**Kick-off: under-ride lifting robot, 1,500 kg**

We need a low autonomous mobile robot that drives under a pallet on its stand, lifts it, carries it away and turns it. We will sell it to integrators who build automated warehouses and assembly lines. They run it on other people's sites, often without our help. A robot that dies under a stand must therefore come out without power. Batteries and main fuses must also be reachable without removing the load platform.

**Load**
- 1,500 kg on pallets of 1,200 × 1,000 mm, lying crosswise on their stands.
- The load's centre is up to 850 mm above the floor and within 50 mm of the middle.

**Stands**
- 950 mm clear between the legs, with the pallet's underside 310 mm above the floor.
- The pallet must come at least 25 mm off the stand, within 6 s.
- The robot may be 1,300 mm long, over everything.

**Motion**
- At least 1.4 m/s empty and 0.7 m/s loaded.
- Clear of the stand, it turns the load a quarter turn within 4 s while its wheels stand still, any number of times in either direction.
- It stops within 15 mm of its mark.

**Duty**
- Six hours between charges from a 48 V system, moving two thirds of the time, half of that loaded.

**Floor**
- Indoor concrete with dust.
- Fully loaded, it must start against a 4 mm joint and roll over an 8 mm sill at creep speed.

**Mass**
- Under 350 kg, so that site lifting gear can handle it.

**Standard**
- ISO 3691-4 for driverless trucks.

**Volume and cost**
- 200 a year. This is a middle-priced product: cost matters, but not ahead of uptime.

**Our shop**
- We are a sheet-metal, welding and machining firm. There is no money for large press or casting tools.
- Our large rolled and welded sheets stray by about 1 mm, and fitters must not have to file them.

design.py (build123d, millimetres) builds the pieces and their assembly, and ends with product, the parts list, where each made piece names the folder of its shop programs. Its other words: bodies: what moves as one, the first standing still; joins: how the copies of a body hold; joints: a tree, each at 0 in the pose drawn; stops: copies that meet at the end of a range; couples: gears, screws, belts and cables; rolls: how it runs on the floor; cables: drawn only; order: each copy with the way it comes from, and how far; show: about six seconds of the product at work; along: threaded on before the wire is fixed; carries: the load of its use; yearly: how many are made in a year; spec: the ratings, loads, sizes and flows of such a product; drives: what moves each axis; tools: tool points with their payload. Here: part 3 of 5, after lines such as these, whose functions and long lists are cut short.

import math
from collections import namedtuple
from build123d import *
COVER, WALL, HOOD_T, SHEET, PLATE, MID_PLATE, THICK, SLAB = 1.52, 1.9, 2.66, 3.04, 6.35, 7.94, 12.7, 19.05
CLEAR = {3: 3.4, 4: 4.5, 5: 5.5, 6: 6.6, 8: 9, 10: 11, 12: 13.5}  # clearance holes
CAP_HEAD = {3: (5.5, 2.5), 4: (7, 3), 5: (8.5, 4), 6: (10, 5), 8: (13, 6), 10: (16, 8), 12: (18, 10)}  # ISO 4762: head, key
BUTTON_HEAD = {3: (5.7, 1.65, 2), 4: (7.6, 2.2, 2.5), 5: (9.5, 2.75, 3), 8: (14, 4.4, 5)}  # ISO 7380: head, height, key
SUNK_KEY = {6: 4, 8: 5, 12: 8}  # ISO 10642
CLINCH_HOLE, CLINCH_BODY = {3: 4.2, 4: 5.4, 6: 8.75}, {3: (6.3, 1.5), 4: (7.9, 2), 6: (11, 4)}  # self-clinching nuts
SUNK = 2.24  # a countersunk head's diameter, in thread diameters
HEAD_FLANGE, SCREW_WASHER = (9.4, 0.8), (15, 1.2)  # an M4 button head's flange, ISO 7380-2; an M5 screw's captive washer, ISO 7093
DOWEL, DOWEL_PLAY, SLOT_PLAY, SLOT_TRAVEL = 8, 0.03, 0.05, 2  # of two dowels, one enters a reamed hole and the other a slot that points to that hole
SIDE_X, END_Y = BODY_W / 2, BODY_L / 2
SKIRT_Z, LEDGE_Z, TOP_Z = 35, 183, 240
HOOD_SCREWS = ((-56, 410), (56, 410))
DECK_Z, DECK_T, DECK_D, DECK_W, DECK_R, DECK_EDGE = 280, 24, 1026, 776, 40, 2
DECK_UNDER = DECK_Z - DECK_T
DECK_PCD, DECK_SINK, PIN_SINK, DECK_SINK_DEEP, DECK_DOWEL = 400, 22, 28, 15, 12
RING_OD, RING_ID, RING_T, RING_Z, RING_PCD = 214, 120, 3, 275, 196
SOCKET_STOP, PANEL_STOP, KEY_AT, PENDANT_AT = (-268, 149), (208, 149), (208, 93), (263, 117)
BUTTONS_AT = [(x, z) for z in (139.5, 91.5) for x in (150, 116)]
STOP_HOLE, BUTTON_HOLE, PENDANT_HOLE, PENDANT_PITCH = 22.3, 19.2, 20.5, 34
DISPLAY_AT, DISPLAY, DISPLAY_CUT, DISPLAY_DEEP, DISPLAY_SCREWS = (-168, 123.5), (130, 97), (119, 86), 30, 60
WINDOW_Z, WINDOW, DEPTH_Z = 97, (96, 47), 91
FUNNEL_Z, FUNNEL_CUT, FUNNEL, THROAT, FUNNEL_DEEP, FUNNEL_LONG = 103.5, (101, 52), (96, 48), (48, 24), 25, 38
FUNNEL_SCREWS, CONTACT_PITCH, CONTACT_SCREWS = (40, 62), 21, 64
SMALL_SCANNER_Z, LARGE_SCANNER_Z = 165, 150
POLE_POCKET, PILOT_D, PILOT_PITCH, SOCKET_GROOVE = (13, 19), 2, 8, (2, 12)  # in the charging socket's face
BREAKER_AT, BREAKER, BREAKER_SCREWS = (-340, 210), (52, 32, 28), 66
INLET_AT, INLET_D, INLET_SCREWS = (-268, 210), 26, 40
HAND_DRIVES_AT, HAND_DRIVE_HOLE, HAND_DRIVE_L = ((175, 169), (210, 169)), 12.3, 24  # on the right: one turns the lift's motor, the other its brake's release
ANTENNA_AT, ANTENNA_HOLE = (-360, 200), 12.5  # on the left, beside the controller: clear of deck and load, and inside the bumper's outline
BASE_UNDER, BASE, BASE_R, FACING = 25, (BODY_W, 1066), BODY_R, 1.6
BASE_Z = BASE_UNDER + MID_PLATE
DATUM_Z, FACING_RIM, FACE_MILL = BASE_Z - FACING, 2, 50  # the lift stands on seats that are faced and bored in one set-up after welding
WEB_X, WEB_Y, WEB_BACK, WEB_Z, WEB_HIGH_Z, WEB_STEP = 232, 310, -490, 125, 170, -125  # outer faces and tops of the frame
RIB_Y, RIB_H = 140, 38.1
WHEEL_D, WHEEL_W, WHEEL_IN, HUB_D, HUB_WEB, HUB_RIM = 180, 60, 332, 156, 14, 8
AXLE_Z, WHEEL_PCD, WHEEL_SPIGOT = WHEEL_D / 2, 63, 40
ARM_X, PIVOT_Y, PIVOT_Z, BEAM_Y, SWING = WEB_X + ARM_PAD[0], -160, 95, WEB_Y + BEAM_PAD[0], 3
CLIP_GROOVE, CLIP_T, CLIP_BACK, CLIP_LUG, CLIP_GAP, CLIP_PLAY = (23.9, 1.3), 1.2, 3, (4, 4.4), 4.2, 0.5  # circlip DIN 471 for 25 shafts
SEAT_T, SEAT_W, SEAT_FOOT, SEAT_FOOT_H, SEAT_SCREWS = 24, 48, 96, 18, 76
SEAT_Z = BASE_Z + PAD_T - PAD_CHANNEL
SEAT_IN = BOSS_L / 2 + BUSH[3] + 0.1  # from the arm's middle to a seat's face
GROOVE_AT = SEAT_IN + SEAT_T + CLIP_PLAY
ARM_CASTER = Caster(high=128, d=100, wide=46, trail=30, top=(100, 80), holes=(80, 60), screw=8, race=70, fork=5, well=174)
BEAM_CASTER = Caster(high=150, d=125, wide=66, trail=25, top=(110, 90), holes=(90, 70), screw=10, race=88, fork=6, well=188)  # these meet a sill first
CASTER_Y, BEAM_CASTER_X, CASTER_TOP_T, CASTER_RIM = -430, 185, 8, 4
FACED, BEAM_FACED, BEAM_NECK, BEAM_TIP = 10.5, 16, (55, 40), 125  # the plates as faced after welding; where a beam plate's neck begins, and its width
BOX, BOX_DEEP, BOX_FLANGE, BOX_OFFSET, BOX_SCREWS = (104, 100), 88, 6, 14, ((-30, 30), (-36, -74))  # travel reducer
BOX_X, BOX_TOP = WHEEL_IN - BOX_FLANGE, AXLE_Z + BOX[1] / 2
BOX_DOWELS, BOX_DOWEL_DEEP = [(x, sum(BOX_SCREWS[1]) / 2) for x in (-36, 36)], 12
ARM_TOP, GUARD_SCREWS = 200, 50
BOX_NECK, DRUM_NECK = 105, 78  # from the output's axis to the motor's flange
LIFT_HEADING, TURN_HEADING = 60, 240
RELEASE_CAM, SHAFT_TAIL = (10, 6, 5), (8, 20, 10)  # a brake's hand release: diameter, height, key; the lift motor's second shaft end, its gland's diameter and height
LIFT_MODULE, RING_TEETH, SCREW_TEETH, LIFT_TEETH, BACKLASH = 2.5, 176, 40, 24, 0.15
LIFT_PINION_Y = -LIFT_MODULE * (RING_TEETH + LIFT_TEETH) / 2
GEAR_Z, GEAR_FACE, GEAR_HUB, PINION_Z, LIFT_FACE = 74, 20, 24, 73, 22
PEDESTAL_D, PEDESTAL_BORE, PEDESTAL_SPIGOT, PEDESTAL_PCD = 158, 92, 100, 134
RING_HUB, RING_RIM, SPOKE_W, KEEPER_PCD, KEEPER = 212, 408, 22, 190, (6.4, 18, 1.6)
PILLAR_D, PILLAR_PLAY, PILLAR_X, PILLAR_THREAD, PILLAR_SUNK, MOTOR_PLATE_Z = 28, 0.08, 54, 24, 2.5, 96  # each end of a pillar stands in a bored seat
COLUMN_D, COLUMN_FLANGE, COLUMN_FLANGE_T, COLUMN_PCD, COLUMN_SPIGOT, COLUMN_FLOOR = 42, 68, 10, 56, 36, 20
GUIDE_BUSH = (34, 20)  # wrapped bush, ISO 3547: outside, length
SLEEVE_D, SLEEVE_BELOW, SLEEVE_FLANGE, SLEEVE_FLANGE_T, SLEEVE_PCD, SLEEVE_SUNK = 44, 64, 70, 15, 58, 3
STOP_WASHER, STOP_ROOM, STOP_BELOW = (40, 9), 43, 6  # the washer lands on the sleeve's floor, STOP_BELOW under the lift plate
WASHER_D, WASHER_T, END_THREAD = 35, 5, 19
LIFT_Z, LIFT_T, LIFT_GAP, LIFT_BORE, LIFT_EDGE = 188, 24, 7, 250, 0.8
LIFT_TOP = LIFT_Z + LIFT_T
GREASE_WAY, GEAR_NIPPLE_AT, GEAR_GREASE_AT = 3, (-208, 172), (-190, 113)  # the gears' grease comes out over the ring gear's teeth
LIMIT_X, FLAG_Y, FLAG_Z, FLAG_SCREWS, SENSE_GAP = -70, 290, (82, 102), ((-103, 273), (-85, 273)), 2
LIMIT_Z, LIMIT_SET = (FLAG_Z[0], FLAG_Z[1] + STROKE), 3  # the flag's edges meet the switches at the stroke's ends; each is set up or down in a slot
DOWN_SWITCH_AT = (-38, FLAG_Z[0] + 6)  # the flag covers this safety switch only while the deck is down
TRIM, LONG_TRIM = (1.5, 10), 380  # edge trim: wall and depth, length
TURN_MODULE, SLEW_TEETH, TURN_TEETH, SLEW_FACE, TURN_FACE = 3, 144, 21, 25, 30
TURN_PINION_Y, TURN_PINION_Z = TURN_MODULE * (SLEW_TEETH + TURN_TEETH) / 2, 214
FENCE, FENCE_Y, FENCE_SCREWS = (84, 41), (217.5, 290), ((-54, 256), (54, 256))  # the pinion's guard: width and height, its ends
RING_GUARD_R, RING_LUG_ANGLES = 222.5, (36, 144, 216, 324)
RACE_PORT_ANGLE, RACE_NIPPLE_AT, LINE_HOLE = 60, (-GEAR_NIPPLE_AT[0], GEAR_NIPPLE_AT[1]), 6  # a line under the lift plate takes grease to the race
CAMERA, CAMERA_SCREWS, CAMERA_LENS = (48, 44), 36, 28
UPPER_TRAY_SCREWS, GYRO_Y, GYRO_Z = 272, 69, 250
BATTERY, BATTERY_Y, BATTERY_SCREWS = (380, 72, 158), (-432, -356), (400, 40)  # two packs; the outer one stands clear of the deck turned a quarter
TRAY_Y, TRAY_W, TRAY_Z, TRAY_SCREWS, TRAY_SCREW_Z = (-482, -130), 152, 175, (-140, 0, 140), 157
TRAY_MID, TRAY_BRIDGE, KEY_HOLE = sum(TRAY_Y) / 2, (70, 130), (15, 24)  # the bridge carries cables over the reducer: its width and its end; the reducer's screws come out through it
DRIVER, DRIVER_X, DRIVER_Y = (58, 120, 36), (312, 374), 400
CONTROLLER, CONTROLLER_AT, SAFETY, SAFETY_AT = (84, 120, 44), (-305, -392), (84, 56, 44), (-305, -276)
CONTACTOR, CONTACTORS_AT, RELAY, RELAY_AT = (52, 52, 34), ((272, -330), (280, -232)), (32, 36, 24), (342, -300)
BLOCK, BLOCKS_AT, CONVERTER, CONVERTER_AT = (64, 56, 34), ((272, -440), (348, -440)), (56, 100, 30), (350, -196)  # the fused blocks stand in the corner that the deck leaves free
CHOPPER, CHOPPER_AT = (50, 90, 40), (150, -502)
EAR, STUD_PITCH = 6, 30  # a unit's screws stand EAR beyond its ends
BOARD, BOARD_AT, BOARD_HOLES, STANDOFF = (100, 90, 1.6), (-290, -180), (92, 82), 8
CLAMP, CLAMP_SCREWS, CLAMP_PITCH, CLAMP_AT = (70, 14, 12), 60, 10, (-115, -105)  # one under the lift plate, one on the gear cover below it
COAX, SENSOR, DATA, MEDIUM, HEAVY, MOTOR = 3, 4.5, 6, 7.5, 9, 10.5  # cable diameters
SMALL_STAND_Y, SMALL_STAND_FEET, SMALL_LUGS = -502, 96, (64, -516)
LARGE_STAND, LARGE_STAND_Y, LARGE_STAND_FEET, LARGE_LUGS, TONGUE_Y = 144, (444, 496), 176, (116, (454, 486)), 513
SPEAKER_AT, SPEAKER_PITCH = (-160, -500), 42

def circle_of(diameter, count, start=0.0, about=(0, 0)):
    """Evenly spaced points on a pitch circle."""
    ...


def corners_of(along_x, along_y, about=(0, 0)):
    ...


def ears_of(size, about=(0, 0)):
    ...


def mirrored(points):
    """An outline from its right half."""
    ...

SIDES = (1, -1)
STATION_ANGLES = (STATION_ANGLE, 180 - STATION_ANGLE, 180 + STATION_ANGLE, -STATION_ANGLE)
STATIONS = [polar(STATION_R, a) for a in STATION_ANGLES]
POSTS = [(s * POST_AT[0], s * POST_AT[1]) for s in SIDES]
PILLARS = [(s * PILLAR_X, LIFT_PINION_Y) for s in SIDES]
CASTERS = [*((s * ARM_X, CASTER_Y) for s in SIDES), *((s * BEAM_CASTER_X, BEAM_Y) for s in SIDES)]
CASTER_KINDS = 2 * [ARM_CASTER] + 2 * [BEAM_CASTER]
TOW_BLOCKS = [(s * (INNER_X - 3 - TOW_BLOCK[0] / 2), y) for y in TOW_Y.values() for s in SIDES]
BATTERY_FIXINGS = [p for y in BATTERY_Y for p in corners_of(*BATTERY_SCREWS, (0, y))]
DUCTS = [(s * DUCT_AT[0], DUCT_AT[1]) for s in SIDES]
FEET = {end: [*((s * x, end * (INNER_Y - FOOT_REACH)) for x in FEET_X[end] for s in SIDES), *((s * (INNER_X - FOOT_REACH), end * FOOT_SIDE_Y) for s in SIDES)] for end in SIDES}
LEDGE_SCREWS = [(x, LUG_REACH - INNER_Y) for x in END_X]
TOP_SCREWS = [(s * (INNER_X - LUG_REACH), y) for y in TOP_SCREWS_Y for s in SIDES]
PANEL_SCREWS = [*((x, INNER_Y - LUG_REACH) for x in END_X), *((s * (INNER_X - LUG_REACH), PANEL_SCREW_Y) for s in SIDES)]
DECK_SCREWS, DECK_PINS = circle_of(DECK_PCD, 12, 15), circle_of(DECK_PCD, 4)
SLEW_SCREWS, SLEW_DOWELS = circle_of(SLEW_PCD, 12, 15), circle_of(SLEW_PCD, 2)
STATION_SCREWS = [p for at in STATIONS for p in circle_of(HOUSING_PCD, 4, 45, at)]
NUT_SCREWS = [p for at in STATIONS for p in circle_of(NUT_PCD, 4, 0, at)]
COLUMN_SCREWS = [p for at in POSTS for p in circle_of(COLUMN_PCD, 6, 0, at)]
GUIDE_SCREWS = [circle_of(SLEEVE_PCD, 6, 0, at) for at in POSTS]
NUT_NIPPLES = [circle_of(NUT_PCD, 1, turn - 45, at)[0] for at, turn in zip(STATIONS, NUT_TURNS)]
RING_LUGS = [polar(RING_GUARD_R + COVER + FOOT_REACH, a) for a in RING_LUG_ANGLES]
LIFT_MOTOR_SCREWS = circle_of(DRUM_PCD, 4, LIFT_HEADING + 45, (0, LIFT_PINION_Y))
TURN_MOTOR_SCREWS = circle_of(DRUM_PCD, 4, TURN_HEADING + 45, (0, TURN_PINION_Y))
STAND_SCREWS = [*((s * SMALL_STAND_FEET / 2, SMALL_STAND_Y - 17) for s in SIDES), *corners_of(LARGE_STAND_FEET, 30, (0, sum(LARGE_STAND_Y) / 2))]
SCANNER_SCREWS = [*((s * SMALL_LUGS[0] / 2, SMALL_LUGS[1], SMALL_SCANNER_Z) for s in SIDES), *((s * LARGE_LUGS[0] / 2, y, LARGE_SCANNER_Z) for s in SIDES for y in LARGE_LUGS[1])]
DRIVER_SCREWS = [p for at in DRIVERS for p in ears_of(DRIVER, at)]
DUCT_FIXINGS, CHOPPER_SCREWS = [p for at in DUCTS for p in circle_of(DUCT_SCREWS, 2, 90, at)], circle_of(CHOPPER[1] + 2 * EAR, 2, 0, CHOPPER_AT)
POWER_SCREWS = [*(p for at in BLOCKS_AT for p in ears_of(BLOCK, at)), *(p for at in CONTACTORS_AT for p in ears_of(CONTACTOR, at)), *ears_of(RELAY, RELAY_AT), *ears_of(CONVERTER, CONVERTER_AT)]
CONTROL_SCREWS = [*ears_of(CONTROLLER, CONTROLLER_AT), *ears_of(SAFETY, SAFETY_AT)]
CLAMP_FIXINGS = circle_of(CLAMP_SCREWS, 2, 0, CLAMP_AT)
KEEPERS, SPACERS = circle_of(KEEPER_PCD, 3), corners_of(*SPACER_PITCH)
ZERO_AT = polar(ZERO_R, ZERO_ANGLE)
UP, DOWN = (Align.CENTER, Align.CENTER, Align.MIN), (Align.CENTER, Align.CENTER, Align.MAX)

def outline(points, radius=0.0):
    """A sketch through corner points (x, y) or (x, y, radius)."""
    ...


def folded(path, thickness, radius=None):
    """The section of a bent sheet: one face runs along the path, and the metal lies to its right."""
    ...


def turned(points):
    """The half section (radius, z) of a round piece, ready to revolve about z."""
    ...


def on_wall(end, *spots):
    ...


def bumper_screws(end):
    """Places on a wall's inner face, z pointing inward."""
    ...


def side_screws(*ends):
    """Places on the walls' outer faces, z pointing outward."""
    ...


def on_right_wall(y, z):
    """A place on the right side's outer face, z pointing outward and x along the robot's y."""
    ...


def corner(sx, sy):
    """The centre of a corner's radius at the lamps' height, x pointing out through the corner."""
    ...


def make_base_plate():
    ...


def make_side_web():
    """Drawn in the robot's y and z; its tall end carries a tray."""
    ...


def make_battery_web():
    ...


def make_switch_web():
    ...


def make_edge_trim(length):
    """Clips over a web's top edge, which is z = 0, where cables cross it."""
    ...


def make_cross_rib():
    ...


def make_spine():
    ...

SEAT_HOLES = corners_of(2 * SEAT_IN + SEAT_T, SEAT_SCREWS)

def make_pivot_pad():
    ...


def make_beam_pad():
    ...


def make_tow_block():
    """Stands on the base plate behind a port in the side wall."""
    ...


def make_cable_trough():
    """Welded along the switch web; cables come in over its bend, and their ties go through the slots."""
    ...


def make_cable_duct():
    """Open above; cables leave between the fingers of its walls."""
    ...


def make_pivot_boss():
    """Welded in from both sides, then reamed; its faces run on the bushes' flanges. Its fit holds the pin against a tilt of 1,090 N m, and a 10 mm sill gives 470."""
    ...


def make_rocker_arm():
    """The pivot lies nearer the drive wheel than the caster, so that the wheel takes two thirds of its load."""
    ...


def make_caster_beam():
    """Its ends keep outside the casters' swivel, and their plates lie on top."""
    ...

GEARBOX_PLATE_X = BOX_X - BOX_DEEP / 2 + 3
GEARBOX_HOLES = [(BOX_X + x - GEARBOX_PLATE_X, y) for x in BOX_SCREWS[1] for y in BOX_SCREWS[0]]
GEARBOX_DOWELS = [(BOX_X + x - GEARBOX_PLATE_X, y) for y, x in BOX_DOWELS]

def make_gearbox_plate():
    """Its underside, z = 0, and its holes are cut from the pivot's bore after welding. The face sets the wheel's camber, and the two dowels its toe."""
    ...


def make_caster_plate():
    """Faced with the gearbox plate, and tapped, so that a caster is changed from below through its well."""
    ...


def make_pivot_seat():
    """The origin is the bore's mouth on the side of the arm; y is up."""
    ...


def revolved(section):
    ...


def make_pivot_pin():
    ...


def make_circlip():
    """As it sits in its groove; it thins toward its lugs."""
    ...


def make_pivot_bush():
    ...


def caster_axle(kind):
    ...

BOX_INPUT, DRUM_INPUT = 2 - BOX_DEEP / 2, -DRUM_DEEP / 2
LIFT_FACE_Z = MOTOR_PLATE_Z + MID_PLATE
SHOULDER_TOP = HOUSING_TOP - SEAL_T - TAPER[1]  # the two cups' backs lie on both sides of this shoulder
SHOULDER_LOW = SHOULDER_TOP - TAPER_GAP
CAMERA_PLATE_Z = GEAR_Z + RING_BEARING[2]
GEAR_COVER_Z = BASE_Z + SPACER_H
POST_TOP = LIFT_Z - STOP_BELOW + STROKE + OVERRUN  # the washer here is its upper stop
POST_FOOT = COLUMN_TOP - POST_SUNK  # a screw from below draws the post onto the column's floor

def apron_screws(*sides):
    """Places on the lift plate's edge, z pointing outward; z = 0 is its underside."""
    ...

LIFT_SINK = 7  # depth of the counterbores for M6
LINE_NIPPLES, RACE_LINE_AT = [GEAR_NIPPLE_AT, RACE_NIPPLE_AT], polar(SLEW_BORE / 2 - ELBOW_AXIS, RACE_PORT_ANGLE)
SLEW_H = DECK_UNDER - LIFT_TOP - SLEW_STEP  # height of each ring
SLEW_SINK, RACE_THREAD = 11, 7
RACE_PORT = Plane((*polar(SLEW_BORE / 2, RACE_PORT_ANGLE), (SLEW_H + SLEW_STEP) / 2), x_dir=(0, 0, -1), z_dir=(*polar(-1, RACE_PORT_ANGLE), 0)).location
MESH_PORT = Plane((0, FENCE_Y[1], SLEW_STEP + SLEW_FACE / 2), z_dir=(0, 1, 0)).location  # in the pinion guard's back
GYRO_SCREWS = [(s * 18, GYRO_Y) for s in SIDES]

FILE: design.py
def make_socket_stand():
    """Carries the charging funnel, its contacts and the small scanner."""
    y, wide, narrow = SMALL_STAND_Y + SHEET, SMALL_STAND_FEET + 20, SMALL_LUGS[0] + 14
    with BuildPart() as stand:
        extrude(Plane.YZ * folded([(SMALL_LUGS[1] - 16, SMALL_SCANNER_Z), (y, SMALL_SCANNER_Z), (y, BASE_Z), (SMALL_STAND_Y - 28, BASE_Z)], SHEET), wide / 2, both=True)
        with Locations(*[(s * (narrow / 2 + 20), y, FUNNEL_Z + 20) for s in SIDES]):
            Box(40, 100, 60, align=UP, mode=Mode.SUBTRACT)
        with BuildSketch(Plane.XZ.offset(-y)):
            with Locations((0, FUNNEL_Z)):
                RectangleRounded(THROAT[0] + 1, THROAT[1] + 1, 1)
                with Locations(*corners_of(*FUNNEL_SCREWS), *circle_of(CONTACT_SCREWS, 2)):
                    Circle(CLINCH_HOLE[4] / 2)
        extrude(amount=SHEET, mode=Mode.SUBTRACT)
        with Locations(*SCANNER_SCREWS[:2]):
            Hole(CLINCH_HOLE[4] / 2, 2 * SHEET)
        with Locations(*[(x, y, BASE_Z) for x, y in STAND_SCREWS[:2]]):
            Hole(CLEAR[5] / 2, 2 * SHEET)
    return stand.part


DEPTH_SCREWS = [Plane((s * 22.5, TONGUE_Y - SHEET, DEPTH_Z), z_dir=(0, -1, 0)).location for s in SIDES]


def make_scanner_stand():
    """A bridge for the large scanner, with a tongue for the depth camera."""
    half, foot = LARGE_STAND / 2, LARGE_STAND_FEET / 2 + 9
    with BuildPart() as stand:
        path = mirrored([(-foot, BASE_Z + SHEET), (-half, BASE_Z + SHEET), (-half, LARGE_SCANNER_Z)])
        extrude(Plane.XZ.offset(-sum(LARGE_STAND_Y) / 2) * folded(path, SHEET), (LARGE_STAND_Y[1] - LARGE_STAND_Y[0]) / 2, both=True)
        extrude(Plane.YZ * folded([(LARGE_STAND_Y[1] - 1, LARGE_SCANNER_Z), (TONGUE_Y, LARGE_SCANNER_Z), (TONGUE_Y, DEPTH_Z - 12)], SHEET), 32, both=True)
        with Locations(*SCANNER_SCREWS[2:]):
            Hole(CLINCH_HOLE[4] / 2, 2 * SHEET)
        with Locations(*[(x, y, BASE_Z) for x, y in STAND_SCREWS[2:]]):
            Hole(CLEAR[5] / 2, 2 * SHEET)
        with Locations(*DEPTH_SCREWS):
            Hole(CLEAR[3] / 2, 2 * SHEET)
    return stand.part


DISPLAY_CLAMP_Z = -DISPLAY_DEEP - WALL


def make_display_clamp():
    """Screwed home, it draws the display onto its gasket; drawn in the display's place, z outward."""
    half, back = DISPLAY_CUT[0] / 2 + 6, DISPLAY_CLAMP_Z
    with BuildPart() as clamp:
        extrude(Plane.XZ * folded(mirrored([(half, -WALL), (half, back)]), WALL), 12, both=True)
        with GridLocations(DISPLAY_SCREWS, 0, 2, 1):
            Hole(CLEAR[4] / 2, 2 * DISPLAY_DEEP)
    return clamp.part


# ---------------------------------------------------------------- fittings in the walls; z points outward from the face that they seat on

FUNNEL_EAR, FUNNEL_WALL = 5, 3


def make_funnel():
    with BuildPart() as funnel:
        neck = [side + 2 * FUNNEL_WALL for side in THROAT]
        Box(*neck, FUNNEL_LONG - FUNNEL_DEEP, align=UP)
        with BuildSketch(Plane.XY.offset(FUNNEL_LONG - FUNNEL_DEEP - 1)):
            Rectangle(*neck)
        with BuildSketch(Plane.XY.offset(FUNNEL_LONG - FUNNEL_WALL)):
            Rectangle(*FUNNEL)
        loft()
        with Locations((0, 0, FUNNEL_LONG)):
            Box(*FUNNEL, FUNNEL_WALL, align=DOWN)
        with BuildSketch():
            RectangleRounded(FUNNEL_SCREWS[0] + 14, FUNNEL_SCREWS[1] + 12, 5)  # ears
        extrude(amount=FUNNEL_EAR)
        with BuildSketch(Plane.XY.offset(FUNNEL_LONG)):
            Rectangle(FUNNEL[0] - 6, FUNNEL[1] - 4)
        with BuildSketch(Plane.XY.offset(FUNNEL_LONG - FUNNEL_DEEP)):
            Rectangle(*THROAT)
        loft(mode=Mode.SUBTRACT)
        Box(*THROAT, FUNNEL_LONG, align=UP, mode=Mode.SUBTRACT)
        with GridLocations(*FUNNEL_SCREWS, 2, 2):
            Hole(CLEAR[4] / 2, FUNNEL_EAR)
    return funnel.part


STRAIGHT_THROAT = 12  # the funnel has centred the plug before its sleeves reach the socket
CONTACT_FACE = FUNNEL_LONG - FUNNEL_DEEP - STRAIGHT_THROAT


def make_charge_socket():
    """Its nose stands in the funnel's throat; its flange lies behind the stand."""
    with BuildPart() as socket:
        with Locations((0, 0, -25)):
            Box(THROAT[0] - 1, THROAT[1] - 1, 25 + CONTACT_FACE, align=UP)
        with Locations((0, 0, -SHEET)):
            Box(CONTACT_SCREWS + 12, THROAT[1] - 1, 3, align=DOWN)
        with Locations((0, 0, CONTACT_FACE)):
            with GridLocations(CONTACT_PITCH, 0, 2, 1):
                Box(*POLE_POCKET, 18, align=DOWN, mode=Mode.SUBTRACT)
            with GridLocations(THROAT[0] - 1, 0, 2, 1):
                Box(2 * SOCKET_GROOVE[0], SOCKET_GROOVE[1], CONTACT_FACE + SHEET, align=DOWN, mode=Mode.SUBTRACT)
            with GridLocations(0, PILOT_PITCH, 1, 2):
                Hole(PILOT_D, 8)
        with GridLocations(CONTACT_SCREWS, 0, 2, 1):
            Hole(CLEAR[4] / 2)
    return socket.part


def make_charge_contact():
    return revolved([(0, CONTACT_FACE - 18), (3, CONTACT_FACE - 18), (3, CONTACT_FACE - 3, 2), (0, CONTACT_FACE - 3)])


def make_pilot_contact():
    """The charger's plug bridges the two."""
    return revolved([(0, CONTACT_FACE - 8), (PILOT_D / 2, CONTACT_FACE - 8), (PILOT_D / 2, CONTACT_FACE - 0.5, 0.6), (0, CONTACT_FACE - 0.5)])


def wall_flange(length, height, screws):
    with BuildPart() as plate:
        with BuildSketch():
            RectangleRounded(length, height, 4)
            with GridLocations(screws, 0, 2, 1):
                Circle(CLEAR[4] / 2, mode=Mode.SUBTRACT)
        extrude(amount=LUG_T)
    return plate.part

def make_main_breaker():
    """Goes in from outside."""
    with BuildPart() as breaker:
        add(wall_flange(BREAKER_SCREWS + 12, BREAKER[1] + 8, BREAKER_SCREWS))
        Box(*BREAKER, align=DOWN)
        Box(30, 22, 8, align=UP)
        with Locations((0, 0, 5)):
            Box(30, 16, 3, align=UP, mode=Mode.SUBTRACT)
        with Locations((0, 0, -BREAKER[2])):
            with GridLocations(STUD_PITCH, 0, 2, 1):
                Box(16, 16, 14, align=DOWN)  # booted M8 studs with their cable lugs
    return breaker.part


def make_service_inlet():
    """With its cap on."""
    r = INLET_D / 2
    with BuildPart() as inlet:
        add(wall_flange(INLET_SCREWS + 12, INLET_D + 10, INLET_SCREWS))
        revolve(turned([(0, -26), (r - 4, -26), (r, -20), (r, 1), (r + 2, 1), (r + 2, 8, 1.5), (0, 8)]), Axis.Z)
    return inlet.part


def make_hand_drive():
    """A flexible shaft's end fitting, with a 5 mm hexagon socket sunk in its face."""
    with BuildPart() as fitting:
        revolve(turned([(0, -HAND_DRIVE_L), (5, -HAND_DRIVE_L), (5, -12), (6, -12), (6, 0), (8, 0), (8, 1.5, 0.8), (4, 1.5), (4, -1), (0, -1)]), Axis.Z)
        with BuildSketch(Plane.XY.offset(-1)):
            RegularPolygon(RELEASE_CAM[2] / 2, 6, major_radius=False)
        extrude(amount=-8, mode=Mode.SUBTRACT)
    return fitting.part


STOP_COLLAR, STOP_BEZEL, STOP_BLOCK, KEY_BLOCK = 12, 4, 33, 23


def make_stop_body():
    return revolved([(0, -14), (11, -14), (11, 0), (15, 0), (15, STOP_COLLAR), (9.1, STOP_COLLAR), (9.1, 4), (0, 4)])


def make_stop_bezel():
    return revolved([(9.1, STOP_COLLAR), (15, STOP_COLLAR), (15, STOP_COLLAR + STOP_BEZEL, 1), (9.1, STOP_COLLAR + STOP_BEZEL)])


def make_stop_head():
    return revolved([(0, 9), (9, 9), (9, 17), (16, 17, 1), (16, 28, 3), (0, 28)])


def make_ring_nut():
    """The plastic nut of a 22 mm switch."""
    with BuildPart() as nut:
        revolve(turned([(11, -WALL), (14.5, -WALL), (14.5, -WALL - 6), (11, -WALL - 6)]), Axis.Z)
        with PolarLocations(14.5, 12):
            Hole(1.3)
    return nut.part


def make_contact_block(deep=STOP_BLOCK):
    with BuildPart() as block:
        with Locations((0, 0, -14)):
            Box(29, 29, 6, align=DOWN)
            Box(20, 38, deep, align=DOWN)
        with Locations((0, 0, -14 - deep)):
            with GridLocations(10, 28, 2, 2):
                Hole(3, 2)  # terminal screws
    return block.part


def make_key_body():
    return revolved([(0, -14), (11, -14), (11, 0), (14, 0), (14, 5), (12, 7), (9.6, 7), (9.6, 2), (0, 2)])


def make_key_lock():
    with BuildPart() as lock:
        revolve(turned([(0, 2), (9.5, 2), (9.5, 12, 1), (0, 12)]), Axis.Z)
        extrude(Plane.YZ * outline(mirrored([(4, 11), (4, 16), (10, 18, 3), (10, 34, 6)])), 1.1, both=True)
        with Locations(Pos(0, 0, 29) * Rot(0, 90, 0)):
            Hole(2)
    return lock.part


def make_button_body():
    return revolved([(0, -32), (8.5, -32), (8.5, -16), (9.5, -16), (9.5, 0), (11, 0), (11, 1.4), (10.3, 2.2), (9.1, 2.2), (9.1, -2), (0, -2)])


def make_button_cap():
    return revolved([(0, -2), (9, -2), (9, 2.6, 0.6), (0, 2.6)])


def make_hex_nut(d, across, height):
    with BuildPart() as nut:
        with BuildSketch():
            RegularPolygon(across / 2, 6, major_radius=False)
            Circle(d / 2, mode=Mode.SUBTRACT)
        extrude(amount=height)
    return nut.part


def make_pendant_socket():
    with BuildPart() as socket:
        with BuildSketch():
            RectangleRounded(33, 33, 4, rotation=45)
            with PolarLocations(PENDANT_PITCH / 2, 2, 90):
                Circle(CLEAR[3] / 2, mode=Mode.SUBTRACT)
        extrude(amount=3)
        revolve(turned([(0, -20), (10, -20), (10, 1), (12, 1), (12, 10), (13, 10), (13, 17, 2), (0, 17)]), Axis.Z)  # with its sprung cap shut
        with Locations((-18, 0, 10)):
            Box(16, 12, 6, align=UP)
            with Locations((-4, 0, 0)):
                Cylinder(5, 18, rotation=(90, 0, 0))  # the cap's hinge
            Box(6, 10, 8, align=DOWN)
    return socket.part


SCREEN = (95, 54)


def gasket_outline():
    with BuildSketch() as ring:
        RectangleRounded(DISPLAY[0] - 2, DISPLAY[1] - 2, 3)
        RectangleRounded(*DISPLAY_CUT, 6, mode=Mode.SUBTRACT)
    return ring.sketch


def make_display_gasket():
    """Foam, 3 thick in a room of 2."""
    with BuildPart() as gasket:
        extrude(gasket_outline(), 3, dir=(0, 0, 1))
    return gasket.part


def make_display():
    with BuildPart() as display:
        with BuildSketch(Plane.XY.offset(0.5)):
            RectangleRounded(*DISPLAY, 4)
        extrude(amount=5.5)
        extrude(gasket_outline(), 2, dir=(0, 0, 1), mode=Mode.SUBTRACT)
        chamfer(display.edges().group_by(Axis.Z)[-1], 1.5)
        with Locations((0, 0, 6)):
            Box(*SCREEN, 2.5, align=DOWN, mode=Mode.SUBTRACT)
            with GridLocations(0, 72, 1, 2):
                Box(DISPLAY[0], 0.8, 0.5, align=DOWN, mode=Mode.SUBTRACT)  # seams across the bezel
        with BuildSketch(Plane.XY.offset(1)):
            RectangleRounded(DISPLAY_CUT[0] - 1.5, DISPLAY_CUT[1] - 1.5, 6)
        extrude(amount=-DISPLAY_DEEP - 1)
        with Locations((0, 0, -DISPLAY_DEEP)):
            with GridLocations(DISPLAY_SCREWS, 0, 2, 1):
                Hole(4 / 2, 9)
            with Locations((0, -27, 0)):
                Box(30, 12, 10, align=DOWN)  # angled plug
    return display.part


def make_screen():
    with BuildPart() as screen:
        with Locations((0, 0, 3.5)):
            Box(SCREEN[0] - 0.2, SCREEN[1] - 0.2, 1, align=UP)
    return screen.part


def make_depth_camera():
    with BuildPart() as camera:
        with BuildSketch():
            SlotOverall(90, 25)
        extrude(amount=24)
        with GridLocations(45, 0, 2, 1):
            Hole(3 / 2, 6)
        with Locations((-39, 0, 0)):
            Box(8, 8, 6, align=DOWN)  # plug
    return camera.part


def make_depth_window():
    with BuildPart() as window:
        with BuildSketch(Plane.XY.offset(24)):
            SlotOverall(87, 22)
        extrude(amount=1)
    return window.part


# ---------------------------------------------------------------- scanners and sensors; they stand on z = 0

LUG_T = 3
SMALL_BODY, LARGE_BODY, LARGE_SCANNER_Y = (46, 46, 30), (100, 100, 40), 488


def make_small_scanner():
    with BuildPart() as scanner:
        Box(*SMALL_BODY, align=UP)
        fillet(scanner.edges().filter_by(Axis.Z), 3)
        Box(SMALL_LUGS[0] + 8, 12, LUG_T, align=UP)
        with GridLocations(SMALL_LUGS[0], 0, 2, 1):
            Hole(CLEAR[4] / 2)
        with Locations((0, SMALL_BODY[1] / 2, 9)):
            Box(24, 6, 10)  # plug
    return scanner.part


def make_small_optics():
    z = SMALL_BODY[2]
    return revolved([(0, z), (19, z), (21, z + 30), (21, z + 35, 3), (0, z + 35)])


def make_large_scanner():
    with BuildPart() as scanner:
        with Locations((0, 0, 5)):
            Box(*LARGE_BODY[:2], LARGE_BODY[2] - 5, align=UP)
        chamfer(scanner.edges().filter_by(Axis.Z).group_by(Axis.Y)[-1], 9)
        with Locations((0, -LARGE_BODY[1] / 2, 17)):
            Box(44, 10, 14)  # plug
        with Locations(Pos(34, LARGE_BODY[1] / 2, 24) * Rot(-90, 0, 0)):
            Box(3, 9, 1, align=DOWN, mode=Mode.SUBTRACT)  # status light
            with Locations((-5, 9, 0)):
                Box(9, 6, 1, align=DOWN, mode=Mode.SUBTRACT)  # service socket's flap
    return scanner.part


def make_scanner_base():
    with BuildPart() as base:
        Box(*LARGE_BODY[:2], 5, align=UP)
        chamfer(base.edges().filter_by(Axis.Z).group_by(Axis.Y)[-1], 9)
        with Locations(*[(0, y - LARGE_SCANNER_Y, 0) for y in LARGE_LUGS[1]]):
            Box(LARGE_LUGS[0] + 10, 12, LUG_T, align=UP)
            with GridLocations(LARGE_LUGS[0], 0, 2, 1):
                Hole(CLEAR[4] / 2)
    return base.part


def make_large_optics():
    z = LARGE_BODY[2]
    return revolved([(0, z), (38, z), (43, z + 32), (43, z + 38, 3), (0, z + 38)])


def make_code_camera():
    """Its lens, with a ring of lamps, looks up from the face at z = 0."""
    size, deep = CAMERA
    with BuildPart() as camera:
        Box(size, size, deep, align=DOWN)
        chamfer(camera.edges().filter_by(Axis.Z), 2)
        revolve(turned([(0, 0), (CAMERA_LENS / 2, 0), (CAMERA_LENS / 2, 18), (10, 18), (8, 15), (0, 16)]), Axis.Z)
        with GridLocations(CAMERA_SCREWS, CAMERA_SCREWS, 2, 2):
            Hole(3 / 2, 8)
        with Locations((-size / 2, 0, 12 - deep)):
            Cylinder(7, 20, rotation=(0, 90, 0))  # M12 plug
    return camera.part


GYRO_MOUNT_H = 7.5


def make_gyro_mount():
    with BuildPart() as mount:
        Box(60, 16, GYRO_MOUNT_H, align=UP)
        with Locations(*[(x, 0) for x, _ in GYRO_SCREWS]):
            Hole(CLEAR[3] / 2)
        with Locations(*[Pos(x, -8, GYRO_MOUNT_H / 2) * Rot(90, 0, 0) for x in (0, 12)]):
            Hole(3 / 2, 3)
    return mount.part


def make_gyro():
    with BuildPart() as gyro:
        Box(78, 18, 11.5, align=UP)
        fillet(gyro.edges().filter_by(Axis.Z), 2)
        with Locations(*[(x, 0) for x, _ in GYRO_SCREWS]):
            Hole(3 / 2, 8)
        with Locations((-35, 0, 0)):
            Cylinder(3, 5, align=DOWN)  # plug
    return gyro.part


SWITCH_L = 66


def make_proximity_switch():
    """M12 x 1."""
    return revolved([(0, 0), (6, 0), (6, -SWITCH_L + 8), (4.5, -SWITCH_L + 8), (4.5, -SWITCH_L), (0, -SWITCH_L)])


def make_antenna():
    return revolved([(0, -8), (6, -8), (6, 0), (20, 0), (19, 12, 5), (0, 12)])


def make_speaker():
    """Sounds down through the base plate."""
    with BuildPart() as speaker:
        with BuildSketch():
            RectangleRounded(SPEAKER_PITCH + 10, SPEAKER_PITCH + 10, 5)
            with GridLocations(SPEAKER_PITCH, SPEAKER_PITCH, 2, 2):
                Circle(CLEAR[4] / 2, mode=Mode.SUBTRACT)
        extrude(amount=LUG_T)
        revolve(turned([(0, 1), (24, 1), (23, 8), (16, 16), (18, 16), (18, 28), (0, 28)]), Axis.Z)
        revolve(turned([(0, 0), (22, 0), (8, 11), (0, 8)]), Axis.Z, mode=Mode.SUBTRACT)  # cone
    return speaker.part


# ---------------------------------------------------------------- supply and controls

def eared(size):
    """A boxed unit on a base with a screw hole beyond each end."""
    with BuildPart() as unit:
        Box(*size, align=UP)
        chamfer(unit.edges().filter_by(Axis.Z), 2)
        Box(min(size[0] - 6, 40), size[1] + 4 * EAR, LUG_T, align=UP)
        with Locations(*ears_of(size)):
            Hole(CLEAR[4] / 2)
    return unit.part


def make_battery():
    with BuildPart() as battery:
        Box(*BATTERY, align=UP)
        fillet(battery.edges().filter_by(Axis.Z), 5)
        Box(BATTERY_SCREWS[0] + 16, BATTERY_SCREWS[1] + 22, 4, align=UP)
        with GridLocations(*BATTERY_SCREWS, 2, 2):
            Hole(CLEAR[6] / 2)
        with Locations((0, 0, BATTERY[2])):
            Box(130, 14, 32, align=UP)  # handle
            Box(110, 14, 24, align=UP, mode=Mode.SUBTRACT)
            with Locations((125, 0, 0)):
                Box(50, 44, 36, align=UP)  # keyed power plug
            with Locations((-140, 0, 0)):
                Box(20, 20, 20, align=UP)  # plug of the management board
    return battery.part


def make_driver():
    with BuildPart() as driver:
        add(eared(DRIVER))
        with Locations((0, 0, DRIVER[2])):
            with GridLocations(0, 22, 1, 5):
                Box(30, 14, 10, align=UP)  # plugs: motor, encoder, supply, bus, inputs
    return driver.part


def make_controller():
    with BuildPart() as controller:
        add(eared(CONTROLLER))
        with Locations((0, 0, CONTROLLER[2])):
            with GridLocations(0, 8, 1, 13):
                Box(CONTROLLER[0], 4, 6, align=DOWN, mode=Mode.SUBTRACT)  # fins
        with Locations((0, 0, 24)):
            with GridLocations(CONTROLLER[0], 16, 2, 7):
                Box(12, 12, 20)  # plugs
    return controller.part


def make_safety_controller():
    with BuildPart() as safety:
        add(eared(SAFETY))
        with Locations((0, 0, 14), (0, 0, 32)):
            with GridLocations(SAFETY[0], 0, 2, 1):
                Box(12, SAFETY[1] - 8, 12)  # plug-in terminal strips
    return safety.part


def make_contactor():
    with BuildPart() as contactor:
        add(eared(CONTACTOR))
        with Locations((0, 0, CONTACTOR[2])):
            with GridLocations(0, STUD_PITCH, 1, 2):
                Box(16, 16, 20, align=UP)  # booted M8 studs with their cable lugs
        with Locations((-CONTACTOR[0] / 2, 0, 16)):
            Box(8, 14, 10)  # the coil's plug
    return contactor.part


def make_precharge_relay():
    return eared(RELAY)


def make_brake_chopper():
    """The base plate takes its resistor's heat."""
    with BuildPart() as chopper:
        add(eared(CHOPPER))
        with Locations((0, 0, CHOPPER[2])):
            with GridLocations(8, 0, 5, 1):
                Box(4, CHOPPER[1] - 40, 8, align=DOWN, mode=Mode.SUBTRACT)  # fins
            with Locations((0, CHOPPER[1] / 2 - 10, 0)):
                Box(30, 14, 10, align=UP)  # plug
    return chopper.part


def make_distribution_block():
    with BuildPart() as block:
        add(eared(BLOCK))
        with Locations((0, 0, BLOCK[2])):
            Box(BLOCK[0] - 4, BLOCK[1] - 12, 20, align=UP)  # covered terminals, with the branch fuses
    return block.part


def make_converter():
    with BuildPart() as converter:
        add(eared(CONVERTER))
        with Locations((0, 0, CONVERTER[2])):
            with GridLocations(8, 0, 6, 1):
                Box(4, CONVERTER[1] - 40, 6, align=DOWN, mode=Mode.SUBTRACT)  # fins
            with GridLocations(0, CONVERTER[1] - 20, 1, 2):
                Box(36, 12, 12, align=UP)  # terminals
    return converter.part


def make_cable_clamp():
    """Grips the five cables that go to the lift; its rubber inserts are left out"""
    with BuildPart() as clamp:
        Box(*CLAMP, align=UP)
        for k, d in enumerate((SENSOR, DATA, DATA, MEDIUM, SENSOR), -2):
            with Locations(Pos(k * CLAMP_PITCH, 0, CLAMP[2] / 2) * Rot(90, 0, 0)):
                Hole(d / 2 + 0.1)
        with GridLocations(CLAMP_SCREWS, 0, 2, 1):
            Hole(CLEAR[4] / 2)
    return clamp.part


def make_io_board():
    with BuildPart() as board:
        with BuildSketch():
            RectangleRounded(*BOARD[:2], 2)
            with GridLocations(*BOARD_HOLES, 2, 2):
                Circle(3.2 / 2, mode=Mode.SUBTRACT)
        extrude(amount=BOARD[2])
    return board.part


# ---------------------------------------------------------------- standard parts

def socket_screw(d, length, head, key, top):
    """head: the half section above the shank; key: across the socket's flats."""
    with BuildPart() as screw:
        revolve(turned([(0, -length), (0.39 * d, -length), (d / 2, 0.11 * d - length), *head, (0, top)]), Axis.Z)
        with BuildSketch(Plane.XY.offset(top)):
            RegularPolygon(key / 2, 6, major_radius=False)
        extrude(amount=-0.38 * d, mode=Mode.SUBTRACT)
    return screw.part


def make_cap_screw(d, length):
    r, key = CAP_HEAD[d][0] / 2, CAP_HEAD[d][1]
    return socket_screw(d, length, [(d / 2, 0), (r, 0), (r, 0.9 * d), (r - 0.1 * d, d)], key, d)


def make_button_screw(d, length):
    across, high, key = BUTTON_HEAD[d]
    return socket_screw(d, length, [(d / 2, 0), (across / 2, 0), (across / 2, 0.15 * high), (0.42 * across, 0.55 * high), (0.22 * across, high)], key, high)


def make_flanged_screw(d, length):
    (across, high, key), (rim, thick) = BUTTON_HEAD[d], HEAD_FLANGE
    return socket_screw(d, length, [(d / 2, 0), (rim / 2, 0), (rim / 2, thick / 2), (across / 2, thick), (0.38 * across, 0.7 * high), (0.22 * across, high)], key, high)


def make_washer_screw(d, length):
    """A cap screw with its captive washer, which bears with z = 0."""
    (head, key), (rim, thick) = CAP_HEAD[d], SCREW_WASHER
    return socket_screw(d, length - thick, [(d / 2, 0), (rim / 2, 0), (rim / 2, thick), (head / 2, thick), (head / 2, thick + 0.9 * d), (head / 2 - 0.1 * d, thick + d)], key, thick + d)


def make_sunk_screw(d, length):
    return socket_screw(d, length, [(d / 2, (1 - SUNK) * d / 2), (SUNK * d / 2, 0)], SUNK_KEY[d], 0)


def make_dowel(d, length):
    return revolved([(0, 0), (0.4 * d, 0), (d / 2, 0.1 * d), (d / 2, length - 0.1 * d), (0.4 * d, length), (0, length)])


def make_clinch_nut(d):
    shank, (across, high) = CLINCH_HOLE[d] / 2, CLINCH_BODY[d]
    return revolved([(d / 2, -0.9), (shank, -0.9), (shank, 0), (across / 2, 0), (across / 2, high), (d / 2, high)])


def make_standoff():
    with BuildPart() as standoff:
        with BuildSketch():
            RegularPolygon(5.5 / 2, 6, major_radius=False)
        extrude(amount=STANDOFF)
        Cylinder(3 / 2, 6, align=DOWN)
        with Locations((0, 0, STANDOFF)):
            Hole(3 / 2, 6)
    return standoff.part


# ---------------------------------------------------------------- places

FLIP, HALF_TURN = Rot(180, 0, 0), Rot(0, 0, 180)


def at(spots, z, turn=Location()):
    return [Pos(*p[:2], z) * turn for p in spots]


def along_x(x, y=0, z=0, way=1):
    """z points along the robot's x (or against it), x along the robot's y."""
    return Plane((x, y, z), x_dir=(0, 1, 0), z_dir=(way, 0, 0)).location


def in_mesh(angle, ring_teeth, teeth):
    """The turn of a gear that lies at this angle from a ring gear, with its teeth in the ring's gaps."""
    return Rot(0, 0, (angle + 180 + 180 / teeth + angle * ring_teeth / teeth) % (360 / teeth))


def motor_on(reducer, neck, inlet, offset=0, plugs=(0, 1, 0)):
    return reducer * Plane((neck, offset, inlet), x_dir=plugs, z_dir=(1, 0, 0)).location


PIVOTS = [*(along_x(s * ARM_X, PIVOT_Y, PIVOT_Z) for s in SIDES), Plane((0, BEAM_Y, PIVOT_Z), x_dir=(-1, 0, 0), z_dir=(0, 1, 0)).location]
PADS = [Pos(ARM_X, PIVOT_Y, BASE_Z), Pos(-ARM_X, PIVOT_Y, BASE_Z) * HALF_TURN, Pos(0, BEAM_Y, BASE_Z) * Rot(0, 0, 90)]
SEATS = [pivot * Rot(0, a, 0) * Pos(0, 0, SEAT_IN) for pivot in PIVOTS for a in (0, 180)]
CIRCLIPS = [pivot * Rot(0, a, 0) * Pos(0, 0, GROOVE_AT + (CLIP_GROOVE[1] - CLIP_T) / 2) for pivot in PIVOTS for a in (0, 180)]
CASTER_TOPS = [Pos(*p, kind.high) * Rot(0, 0, turn) for p, kind, turn in zip(CASTERS, CASTER_KINDS, (90, 90, 0, 180))]
FORKS = [Pos(*p, kind.high) * Rot(0, 0, -90) for p, kind in zip(CASTERS, CASTER_KINDS)]
CASTER_AXLES = [fork * Pos(caster_axle(kind)) * Rot(90, 0, 0) for fork, kind in zip(FORKS, CASTER_KINDS)]
BOXES = [along_x(s * BOX_X, 0, AXLE_Z, s) for s in SIDES]
WHEELS = [along_x(s * WHEEL_IN, 0, AXLE_Z, s) * Rot(0, 0, 30) for s in SIDES]
TRAVEL_MOTORS = [motor_on(box, BOX_NECK, BOX_INPUT, s * BOX_OFFSET, (0, 0, 1)) for box, s in zip(BOXES, SIDES)]
HANDS = [Location(), HALF_TURN]  # right, and the same turned round for the left
GEARBOX_PLATES = [hand * Pos(GEARBOX_PLATE_X, 0, BOX_TOP) for hand in HANDS]
WHEEL_GUARDS = [hand * Pos(ARM_X, 0, ARM_TOP) for hand in HANDS]
SCREW_AXES = [Pos(*p) * in_mesh(a, RING_TEETH, SCREW_TEETH) for p, a in zip(STATIONS, STATION_ANGLES)]
TAPERS = [Pos(*p) * place for p in STATIONS for place in (Pos(0, 0, SHOULDER_TOP), Pos(0, 0, SHOULDER_LOW) * FLIP)]
LIFT_AXIS = Pos(0, LIFT_PINION_Y) * in_mesh(270, RING_TEETH, LIFT_TEETH)
TURN_AXIS = Pos(0, TURN_PINION_Y) * in_mesh(90, SLEW_TEETH, TURN_TEETH)
LIFT_DRUM = Pos(0, LIFT_PINION_Y, LIFT_FACE_Z) * Rot(0, 0, LIFT_HEADING) * FLIP
TURN_DRUM = Pos(0, TURN_PINION_Y, LIFT_Z) * Rot(0, 0, TURN_HEADING)
LIFT_MOTOR, TURN_MOTOR = (motor_on(drum, DRUM_NECK, DRUM_INPUT) for drum in (LIFT_DRUM, TURN_DRUM))
WASHERS = [Pos(0, LIFT_PINION_Y, PINION_Z) * FLIP, Pos(0, TURN_PINION_Y, TURN_PINION_Z + TURN_FACE)]
GUIDE_BUSHES = [Pos(*p, LIFT_Z + z) for p in POSTS for z in (1 - SLEEVE_BELOW, -STOP_BELOW - 1 - GUIDE_BUSH[1])]
NIPPLES = [Pos(x, y, LIFT_TOP) * HANDS[x < 0] for x, y in NUT_NIPPLES + LINE_NIPPLES]  # with the deck raised, a grease gun reaches them from the sides
GEAR_COVER_TOP = GEAR_COVER_Z + COVER
ELBOWS = [Pos(*GEAR_NIPPLE_AT, LIFT_Z) * Rot(0, 0, -15) * FLIP, Pos(*GEAR_GREASE_AT, GEAR_COVER_TOP + CLINCH_BODY[6][1]) * Rot(0, 0, 15),
          Pos(*RACE_NIPPLE_AT, LIFT_Z) * Rot(0, 0, 200) * FLIP, Pos(0, 0, LIFT_TOP) * RACE_PORT]
MESH_NIPPLE = Pos(0, 0, LIFT_TOP) * MESH_PORT
CLAMPS = [Pos(*CLAMP_AT, LIFT_Z - CLAMP[2]), Pos(*CLAMP_AT, GEAR_COVER_TOP)]
CAMERAS = [Pos(0, 0, CAMERA_PLATE_Z + SHEET) * FLIP, Pos(0, 0, LIFT_TOP)]
ZERO_FACE = DECK_UNDER - BUTTON_HEAD[8][1] - SENSE_GAP
SWITCHES = [*(Plane((LIMIT_X, FLAG_Y + SENSE_GAP, z), z_dir=(0, -1, 0)).location for z in LIMIT_Z), Pos(*ZERO_AT, ZERO_FACE)]
SWITCH_NUTS = [*(Plane((LIMIT_X, y, z), z_dir=(0, way, 0)).location for y, way in ((WEB_Y, 1), (WEB_Y - PLATE, -1)) for z in LIMIT_Z), Pos(*ZERO_AT, LIFT_TOP),
               *(Plane((DOWN_SWITCH_AT[0], y, DOWN_SWITCH_AT[1]), z_dir=(0, way, 0)).location for y, way in ((WEB_Y, 1), (WEB_Y - PLATE, -1)))]
DOWN_SWITCH = Plane((DOWN_SWITCH_AT[0], FLAG_Y + SENSE_GAP, DOWN_SWITCH_AT[1]), z_dir=(0, -1, 0)).location
WEB_MID_X, WEB_MID_Y = WEB_X - PLATE / 2, WEB_Y - PLATE / 2
LONG_TRIMS = [*at([(s * WEB_MID_X, WEB_Y - 10 - LONG_TRIM / 2) for s in SIDES], WEB_Z, Rot(0, 0, 90)), Pos(0, -WEB_MID_Y, WEB_Z)]
FUNNEL_AT = Plane((0, SMALL_STAND_Y, FUNNEL_Z), x_dir=(1, 0, 0), z_dir=(0, -1, 0)).location
DEPTH_AT = Plane((0, TONGUE_Y, DEPTH_Z), x_dir=(-1, 0, 0), z_dir=(0, 1, 0)).location
SMALL_SCANNER_AT, LARGE_SCANNER_AT = Pos(0, SMALL_LUGS[1], SMALL_SCANNER_Z), Pos(0, LARGE_SCANNER_Y, LARGE_SCANNER_Z)
STOPS = [*on_wall(-1, SOCKET_STOP), *on_wall(1, PANEL_STOP)]
KEY_PLACE, PENDANT_PLACE, DISPLAY_PLACE = on_wall(1, KEY_AT, PENDANT_AT, DISPLAY_AT)
BUTTONS = on_wall(1, *BUTTONS_AT)
BREAKER_PLACE, INLET_PLACE = on_right_wall(*BREAKER_AT), on_right_wall(*INLET_AT)
ANTENNA_PLACE = along_x(-SIDE_X, *ANTENNA_AT, -1)
HAND_DRIVES = [on_right_wall(*p) for p in HAND_DRIVES_AT]
CORNERS = [corner(side, end) for end in (-1, 1) for side in SIDES]


def toward_wall(x, y, z):
    """A lug's place, its x pointing to the nearest wall."""
    return Pos(x, y, z) * Rot(0, 0, math.copysign(90, y) if END_Y - abs(y) < SIDE_X - abs(x) else 90 - math.copysign(90, x))


COVER_SEATS = [*((*p, LEDGE_Z) for p in LEDGE_SCREWS), *((*p, TOP_Z) for p in TOP_SCREWS), *((*p, LEDGE_Z) for p in PANEL_SCREWS)]
FOOT_SEATS = FEET[-1] + FEET[1]
FOOT_LUGS = [*(toward_wall(x, y, BASE_Z) for x, y in FOOT_SEATS), *(Pos(*p, LIFT_TOP) * Rot(0, 0, a + 180) for p, a in zip(RING_LUGS, RING_LUG_ANGLES))]

# Screws by their job: standard, thread, length, and where each head bears. All in running gear, lift and turntable go in with threadlocker.
CAP, BUTTON, COUNTERSUNK, FLANGED, WASHERED = "ISO4762", "ISO7380", "ISO10642", "flanged button head socket screw", "socket cap screw with a captive 15 mm washer"
SCREWS = {
    "Seat screw": (CAP, 10, 30, [place * Pos(x, y, SEAT_Z - BASE_Z + SEAT_FOOT_H) for place in PADS for x, y in SEAT_HOLES]),
    "Reducer screw": (CAP, 8, 20, [plate * Pos(x, y, FACED) for plate in GEARBOX_PLATES for x, y in GEARBOX_HOLES]),
    "Caster screw": (CAP, ARM_CASTER.screw, 16, [top * Pos(x, y, -CASTER_TOP_T) * FLIP for top in CASTER_TOPS[:2] for x, y in corners_of(*ARM_CASTER.holes)]),
    "Beam caster screw": (CAP, BEAM_CASTER.screw, 20, [top * Pos(x, y, -CASTER_TOP_T) * FLIP for top in CASTER_TOPS[2:] for x, y in corners_of(*BEAM_CASTER.holes)]),
    "Wheel screw": (CAP, 8, 25, [wheel * Pos(x, y, HUB_WEB) for wheel in WHEELS for x, y in circle_of(WHEEL_PCD, 6)]),
    "Guard screw": (BUTTON, 5, 10, [guard * Pos(0, s * GUARD_SCREWS / 2, COVER) for guard in WHEEL_GUARDS for s in SIDES]),
    "Housing screw": (COUNTERSUNK, 6, 16, at(STATION_SCREWS, BASE_UNDER, FLIP)),
    "Pedestal screw": (CAP, 6, 65, at(circle_of(PEDESTAL_PCD, 6), CAMERA_PLATE_Z + SHEET)),
    "Keeper screw": (CAP, 6, 16, at(KEEPERS, GEAR_Z - KEEPER[2], FLIP)),
    "Pillar screw": (COUNTERSUNK, 8, 20, at(PILLARS, BASE_UNDER, FLIP)),
    "Motor plate screw": (CAP, 8, 25, at(PILLARS, LIFT_FACE_Z)),
    "Lift motor screw": (COUNTERSUNK, 6, 20, at(LIFT_MOTOR_SCREWS, MOTOR_PLATE_Z, FLIP)),
    "Column screw": (CAP, 6, 16, at(COLUMN_SCREWS, DATUM_Z + COLUMN_FLANGE_T)),
    "Post screw": (CAP, 12, 45, at(POSTS, POST_FOOT - COLUMN_FLOOR, FLIP)),
    "Stop screw": (COUNTERSUNK, 12, 35, at(POSTS, POST_TOP + STOP_WASHER[1])),
    "Gear cover screw": (BUTTON, 5, 10, at(SPACERS, GEAR_COVER_TOP)),
    "Washer screw": (COUNTERSUNK, 8, 20, [washer * Pos(0, 0, WASHER_T) for washer in WASHERS]),
    "Guide screw": (CAP, 6, 25, at(GUIDE_SCREWS[0] + GUIDE_SCREWS[1], LIFT_TOP - LIFT_SINK)),
    "Flag screw": (CAP, 5, 16, at(FLAG_SCREWS, LIFT_Z - SHEET, FLIP)),
    "Nut screw": (CAP, 6, 25, at(NUT_SCREWS, LIFT_TOP - LIFT_SINK)),
    "Turn motor screw": (CAP, 6, 30, at(TURN_MOTOR_SCREWS, LIFT_TOP - LIFT_SINK)),
    "Fence screw": (BUTTON, 5, 10, at(FENCE_SCREWS, LIFT_TOP + COVER)),
    "Ring guard screw": (WASHERED, 5, 12, at(RING_LUGS, LIFT_TOP + WALL)),
    "Apron screw": (BUTTON, 4, 8, [Pos(0, 0, LIFT_Z) * place * Pos(0, 0, COVER) for place in apron_screws(*SIDES)]),

    "Slewing screw": (CAP, 10, 45, at(SLEW_SCREWS, LIFT_TOP + SLEW_H - SLEW_SINK)),
    "Camera screw": (CAP, 3, 8, [camera * Pos(x, y, SHEET) for camera in CAMERAS for x, y in corners_of(CAMERA_SCREWS, CAMERA_SCREWS)]),
    "Camera tray screw": (CAP, 5, 16, at(circle_of(UPPER_TRAY_SCREWS, 2), LIFT_TOP + SHEET)),
    "Gyro screw": (CAP, 3, 16, at(GYRO_SCREWS, GYRO_Z - SHEET, FLIP)),
    "Deck screw": (CAP, 12, 30, at(DECK_SCREWS, DECK_Z - DECK_SINK_DEEP)),
    "Ring screw": (BUTTON, 3, 8, at(circle_of(RING_PCD, 4), RING_Z)),
    "Zero flag": (BUTTON, 8, 12, at([ZERO_AT], DECK_UNDER, FLIP)),
    "Driver screw": (CAP, 4, 8, at(DRIVER_SCREWS + CHOPPER_SCREWS, BASE_Z + LUG_T)),
    "Duct screw": (BUTTON, 4, 8, at(DUCT_FIXINGS, BASE_Z + 2)),
    "Speaker screw": (CAP, 4, 8, at(corners_of(SPEAKER_PITCH, SPEAKER_PITCH, SPEAKER_AT), BASE_Z + LUG_T)),
    "Battery screw": (CAP, 6, 10, at(BATTERY_FIXINGS, BASE_Z + 4)),
    "Tray screw": (CAP, 5, 10, [along_x(s * (WEB_X + SHEET), TRAY_MID + y, TRAY_SCREW_Z, s) for s in SIDES for y in TRAY_SCREWS]),
    "Unit screw": (BUTTON, 4, 8, at(POWER_SCREWS + CONTROL_SCREWS, TRAY_Z + LUG_T)),
    "Clamp screw": (CAP, 4, 20, at(CLAMP_FIXINGS, LIFT_Z - CLAMP[2], FLIP)),
    "Lower clamp screw": (CAP, 4, 16, at(CLAMP_FIXINGS, GEAR_COVER_TOP + CLAMP[2])),
    "Board screw": (CAP, 3, 6, at(corners_of(*BOARD_HOLES, BOARD_AT), TRAY_Z + STANDOFF + BOARD[2])),
    "Stand screw": (CAP, 5, 10, at(STAND_SCREWS, BASE_Z + SHEET)),
    "Scanner screw": (BUTTON, 4, 8, [Pos(x, y, z + LUG_T) for x, y, z in SCANNER_SCREWS]),
    "Depth camera screw": (CAP, 3, 8, DEPTH_SCREWS),
    "Funnel screw": (CAP, 4, 10, [FUNNEL_AT * Pos(x, y, FUNNEL_EAR) for x, y in corners_of(*FUNNEL_SCREWS)]),
    "Socket screw": (BUTTON, 4, 8, [FUNNEL_AT * Pos(x, y, -SHEET - 3) * FLIP for x, y in circle_of(CONTACT_SCREWS, 2)]),
    "Pendant screw": (BUTTON, 3, 8, [PENDANT_PLACE * Pos(x, y, 3) for x, y in circle_of(PENDANT_PITCH, 2, 90)]),
    "Display screw": (CAP, 4, 8, [DISPLAY_PLACE * Pos(x, y, DISPLAY_CLAMP_Z) * FLIP for x, y in circle_of(DISPLAY_SCREWS, 2)]),
    "Breaker screw": (BUTTON, 4, 8, [place * Pos(x, y, LUG_T) for place, pitch in ((BREAKER_PLACE, BREAKER_SCREWS), (INLET_PLACE, INLET_SCREWS)) for x, y in circle_of(pitch, 2)]),
    "Bumper screw": (BUTTON, 4, 6, bumper_screws(-1) + bumper_screws(1)),
    "Foot screw": (WASHERED, 5, 10, at(FOOT_SEATS, BASE_Z + WALL)),
    "Cover screw": (FLANGED, 4, 6, [Pos(p) for p in COVER_SEATS]),
    "Hood screw": (BUTTON, 4, 6, at(HOOD_SCREWS, LEDGE_Z + COVER)),
    "Side screw": (FLANGED, 4, 6, [place * Pos(0, 0, COVER) for place in side_screws(*SIDES)]),
}


def behind(name, grip):
    """The far side of what a job's screws go through."""
    return [place * Pos(0, 0, -grip) * FLIP for place in SCREWS[name][3]]


# Clinch nuts M4, with the sheet that each is pressed into
CLINCHES = [(place, sheet) for places, sheets in (
    (behind("Cover screw", COVER + WALL), [f"Cover lug-{n}" for n in range(1, 15)]),
    (behind("Hood screw", 2 * COVER), 2 * ["Panel cover-1"]),
    (behind("Side screw", COVER + WALL), 2 * (2 * ["Panel wall-1"] + 2 * ["Socket wall-1"])),
    (behind("Unit screw", LUG_T + SHEET), len(POWER_SCREWS) * ["Power tray-1"] + len(CONTROL_SCREWS) * ["Control tray-1"]),
    (behind("Lower clamp screw", CLAMP[2] + COVER), 2 * ["Gear cover-1"]),
    (behind("Breaker screw", LUG_T + WALL), 4 * ["Socket wall-1"]),
    (behind("Scanner screw", LUG_T + SHEET), 2 * ["Socket stand-1"] + 4 * ["Scanner stand-1"]),
    (behind("Funnel screw", FUNNEL_EAR + SHEET) + behind("Socket screw", 3 + SHEET), 6 * ["Socket stand-1"])) for place, sheet in zip(places, sheets)]


def copies(piece, places):
    return [place * piece for place in places]


def screws(name):
    standard, d, length, places = SCREWS[name]
    return copies({CAP: make_cap_screw, BUTTON: make_button_screw, COUNTERSUNK: make_sunk_screw, FLANGED: make_flanged_screw, WASHERED: make_washer_screw}[standard](d, length), places)


if __name__ == "__main__":
    assembly = Compound(children=[
        Pos(0, 0, BASE_UNDER) * make_base_plate(),  # Base plate-1
        *copies(make_side_web(), [along_x(WEB_X - PLATE), along_x(-WEB_X)]),  # Side web
        Plane.XZ.offset(WEB_Y - PLATE).location * make_battery_web(),  # Battery web-1
        Plane.XZ.offset(-WEB_Y).location * make_switch_web(),  # Switch web-1
        *copies(make_cross_rib(), at([(0, s * RIB_Y) for s in SIDES], BASE_Z + RIB_H / 2)),  # Cross rib
        Pos(0, (WEB_Y - PLATE + RIB_Y + SLAB / 2) / 2, BASE_Z + RIB_H / 2) * Rot(0, 0, 90) * make_spine(),  # Spine-1
        *copies(make_pivot_pad(), PADS[:2]),  # Pivot pad
        PADS[2] * make_beam_pad(),  # Beam pad-1
        *copies(make_tow_block(), at(TOW_BLOCKS, BASE_Z)),  # Tow block
        Pos() * make_cable_trough(),  # Cable trough-1
        *copies(make_cable_duct(), at(DUCTS, BASE_Z)),  # Cable duct
        *copies(make_edge_trim(LONG_TRIM), LONG_TRIMS),  # Long edge trim
        *copies(make_pivot_seat(), SEATS),  # Pivot seat
        *copies(make_pivot_bush(), [seat * FLIP for seat in SEATS]),  # Pivot bush
        *copies(make_pivot_pin(), PIVOTS),  # Pivot pin
        *copies(make_pivot_boss(), PIVOTS),  # Pivot boss
        *copies(make_circlip(), CIRCLIPS),  # Pivot circlip
        *copies(make_rocker_arm(), PIVOTS[:2]),  # Rocker arm
        PIVOTS[2] * make_caster_beam(),  # Caster beam-1
        *copies(make_gearbox_plate(), GEARBOX_PLATES),  # Gearbox plate
        *copies(make_dowel(DOWEL, 20), [plate * Pos(x, y, -BOX_DOWEL_DEEP) for plate in GEARBOX_PLATES for x, y in GEARBOX_DOWELS]),  # Reducer dowel
        *copies(make_caster_plate(), CASTER_TOPS[:2]),  # Caster plate
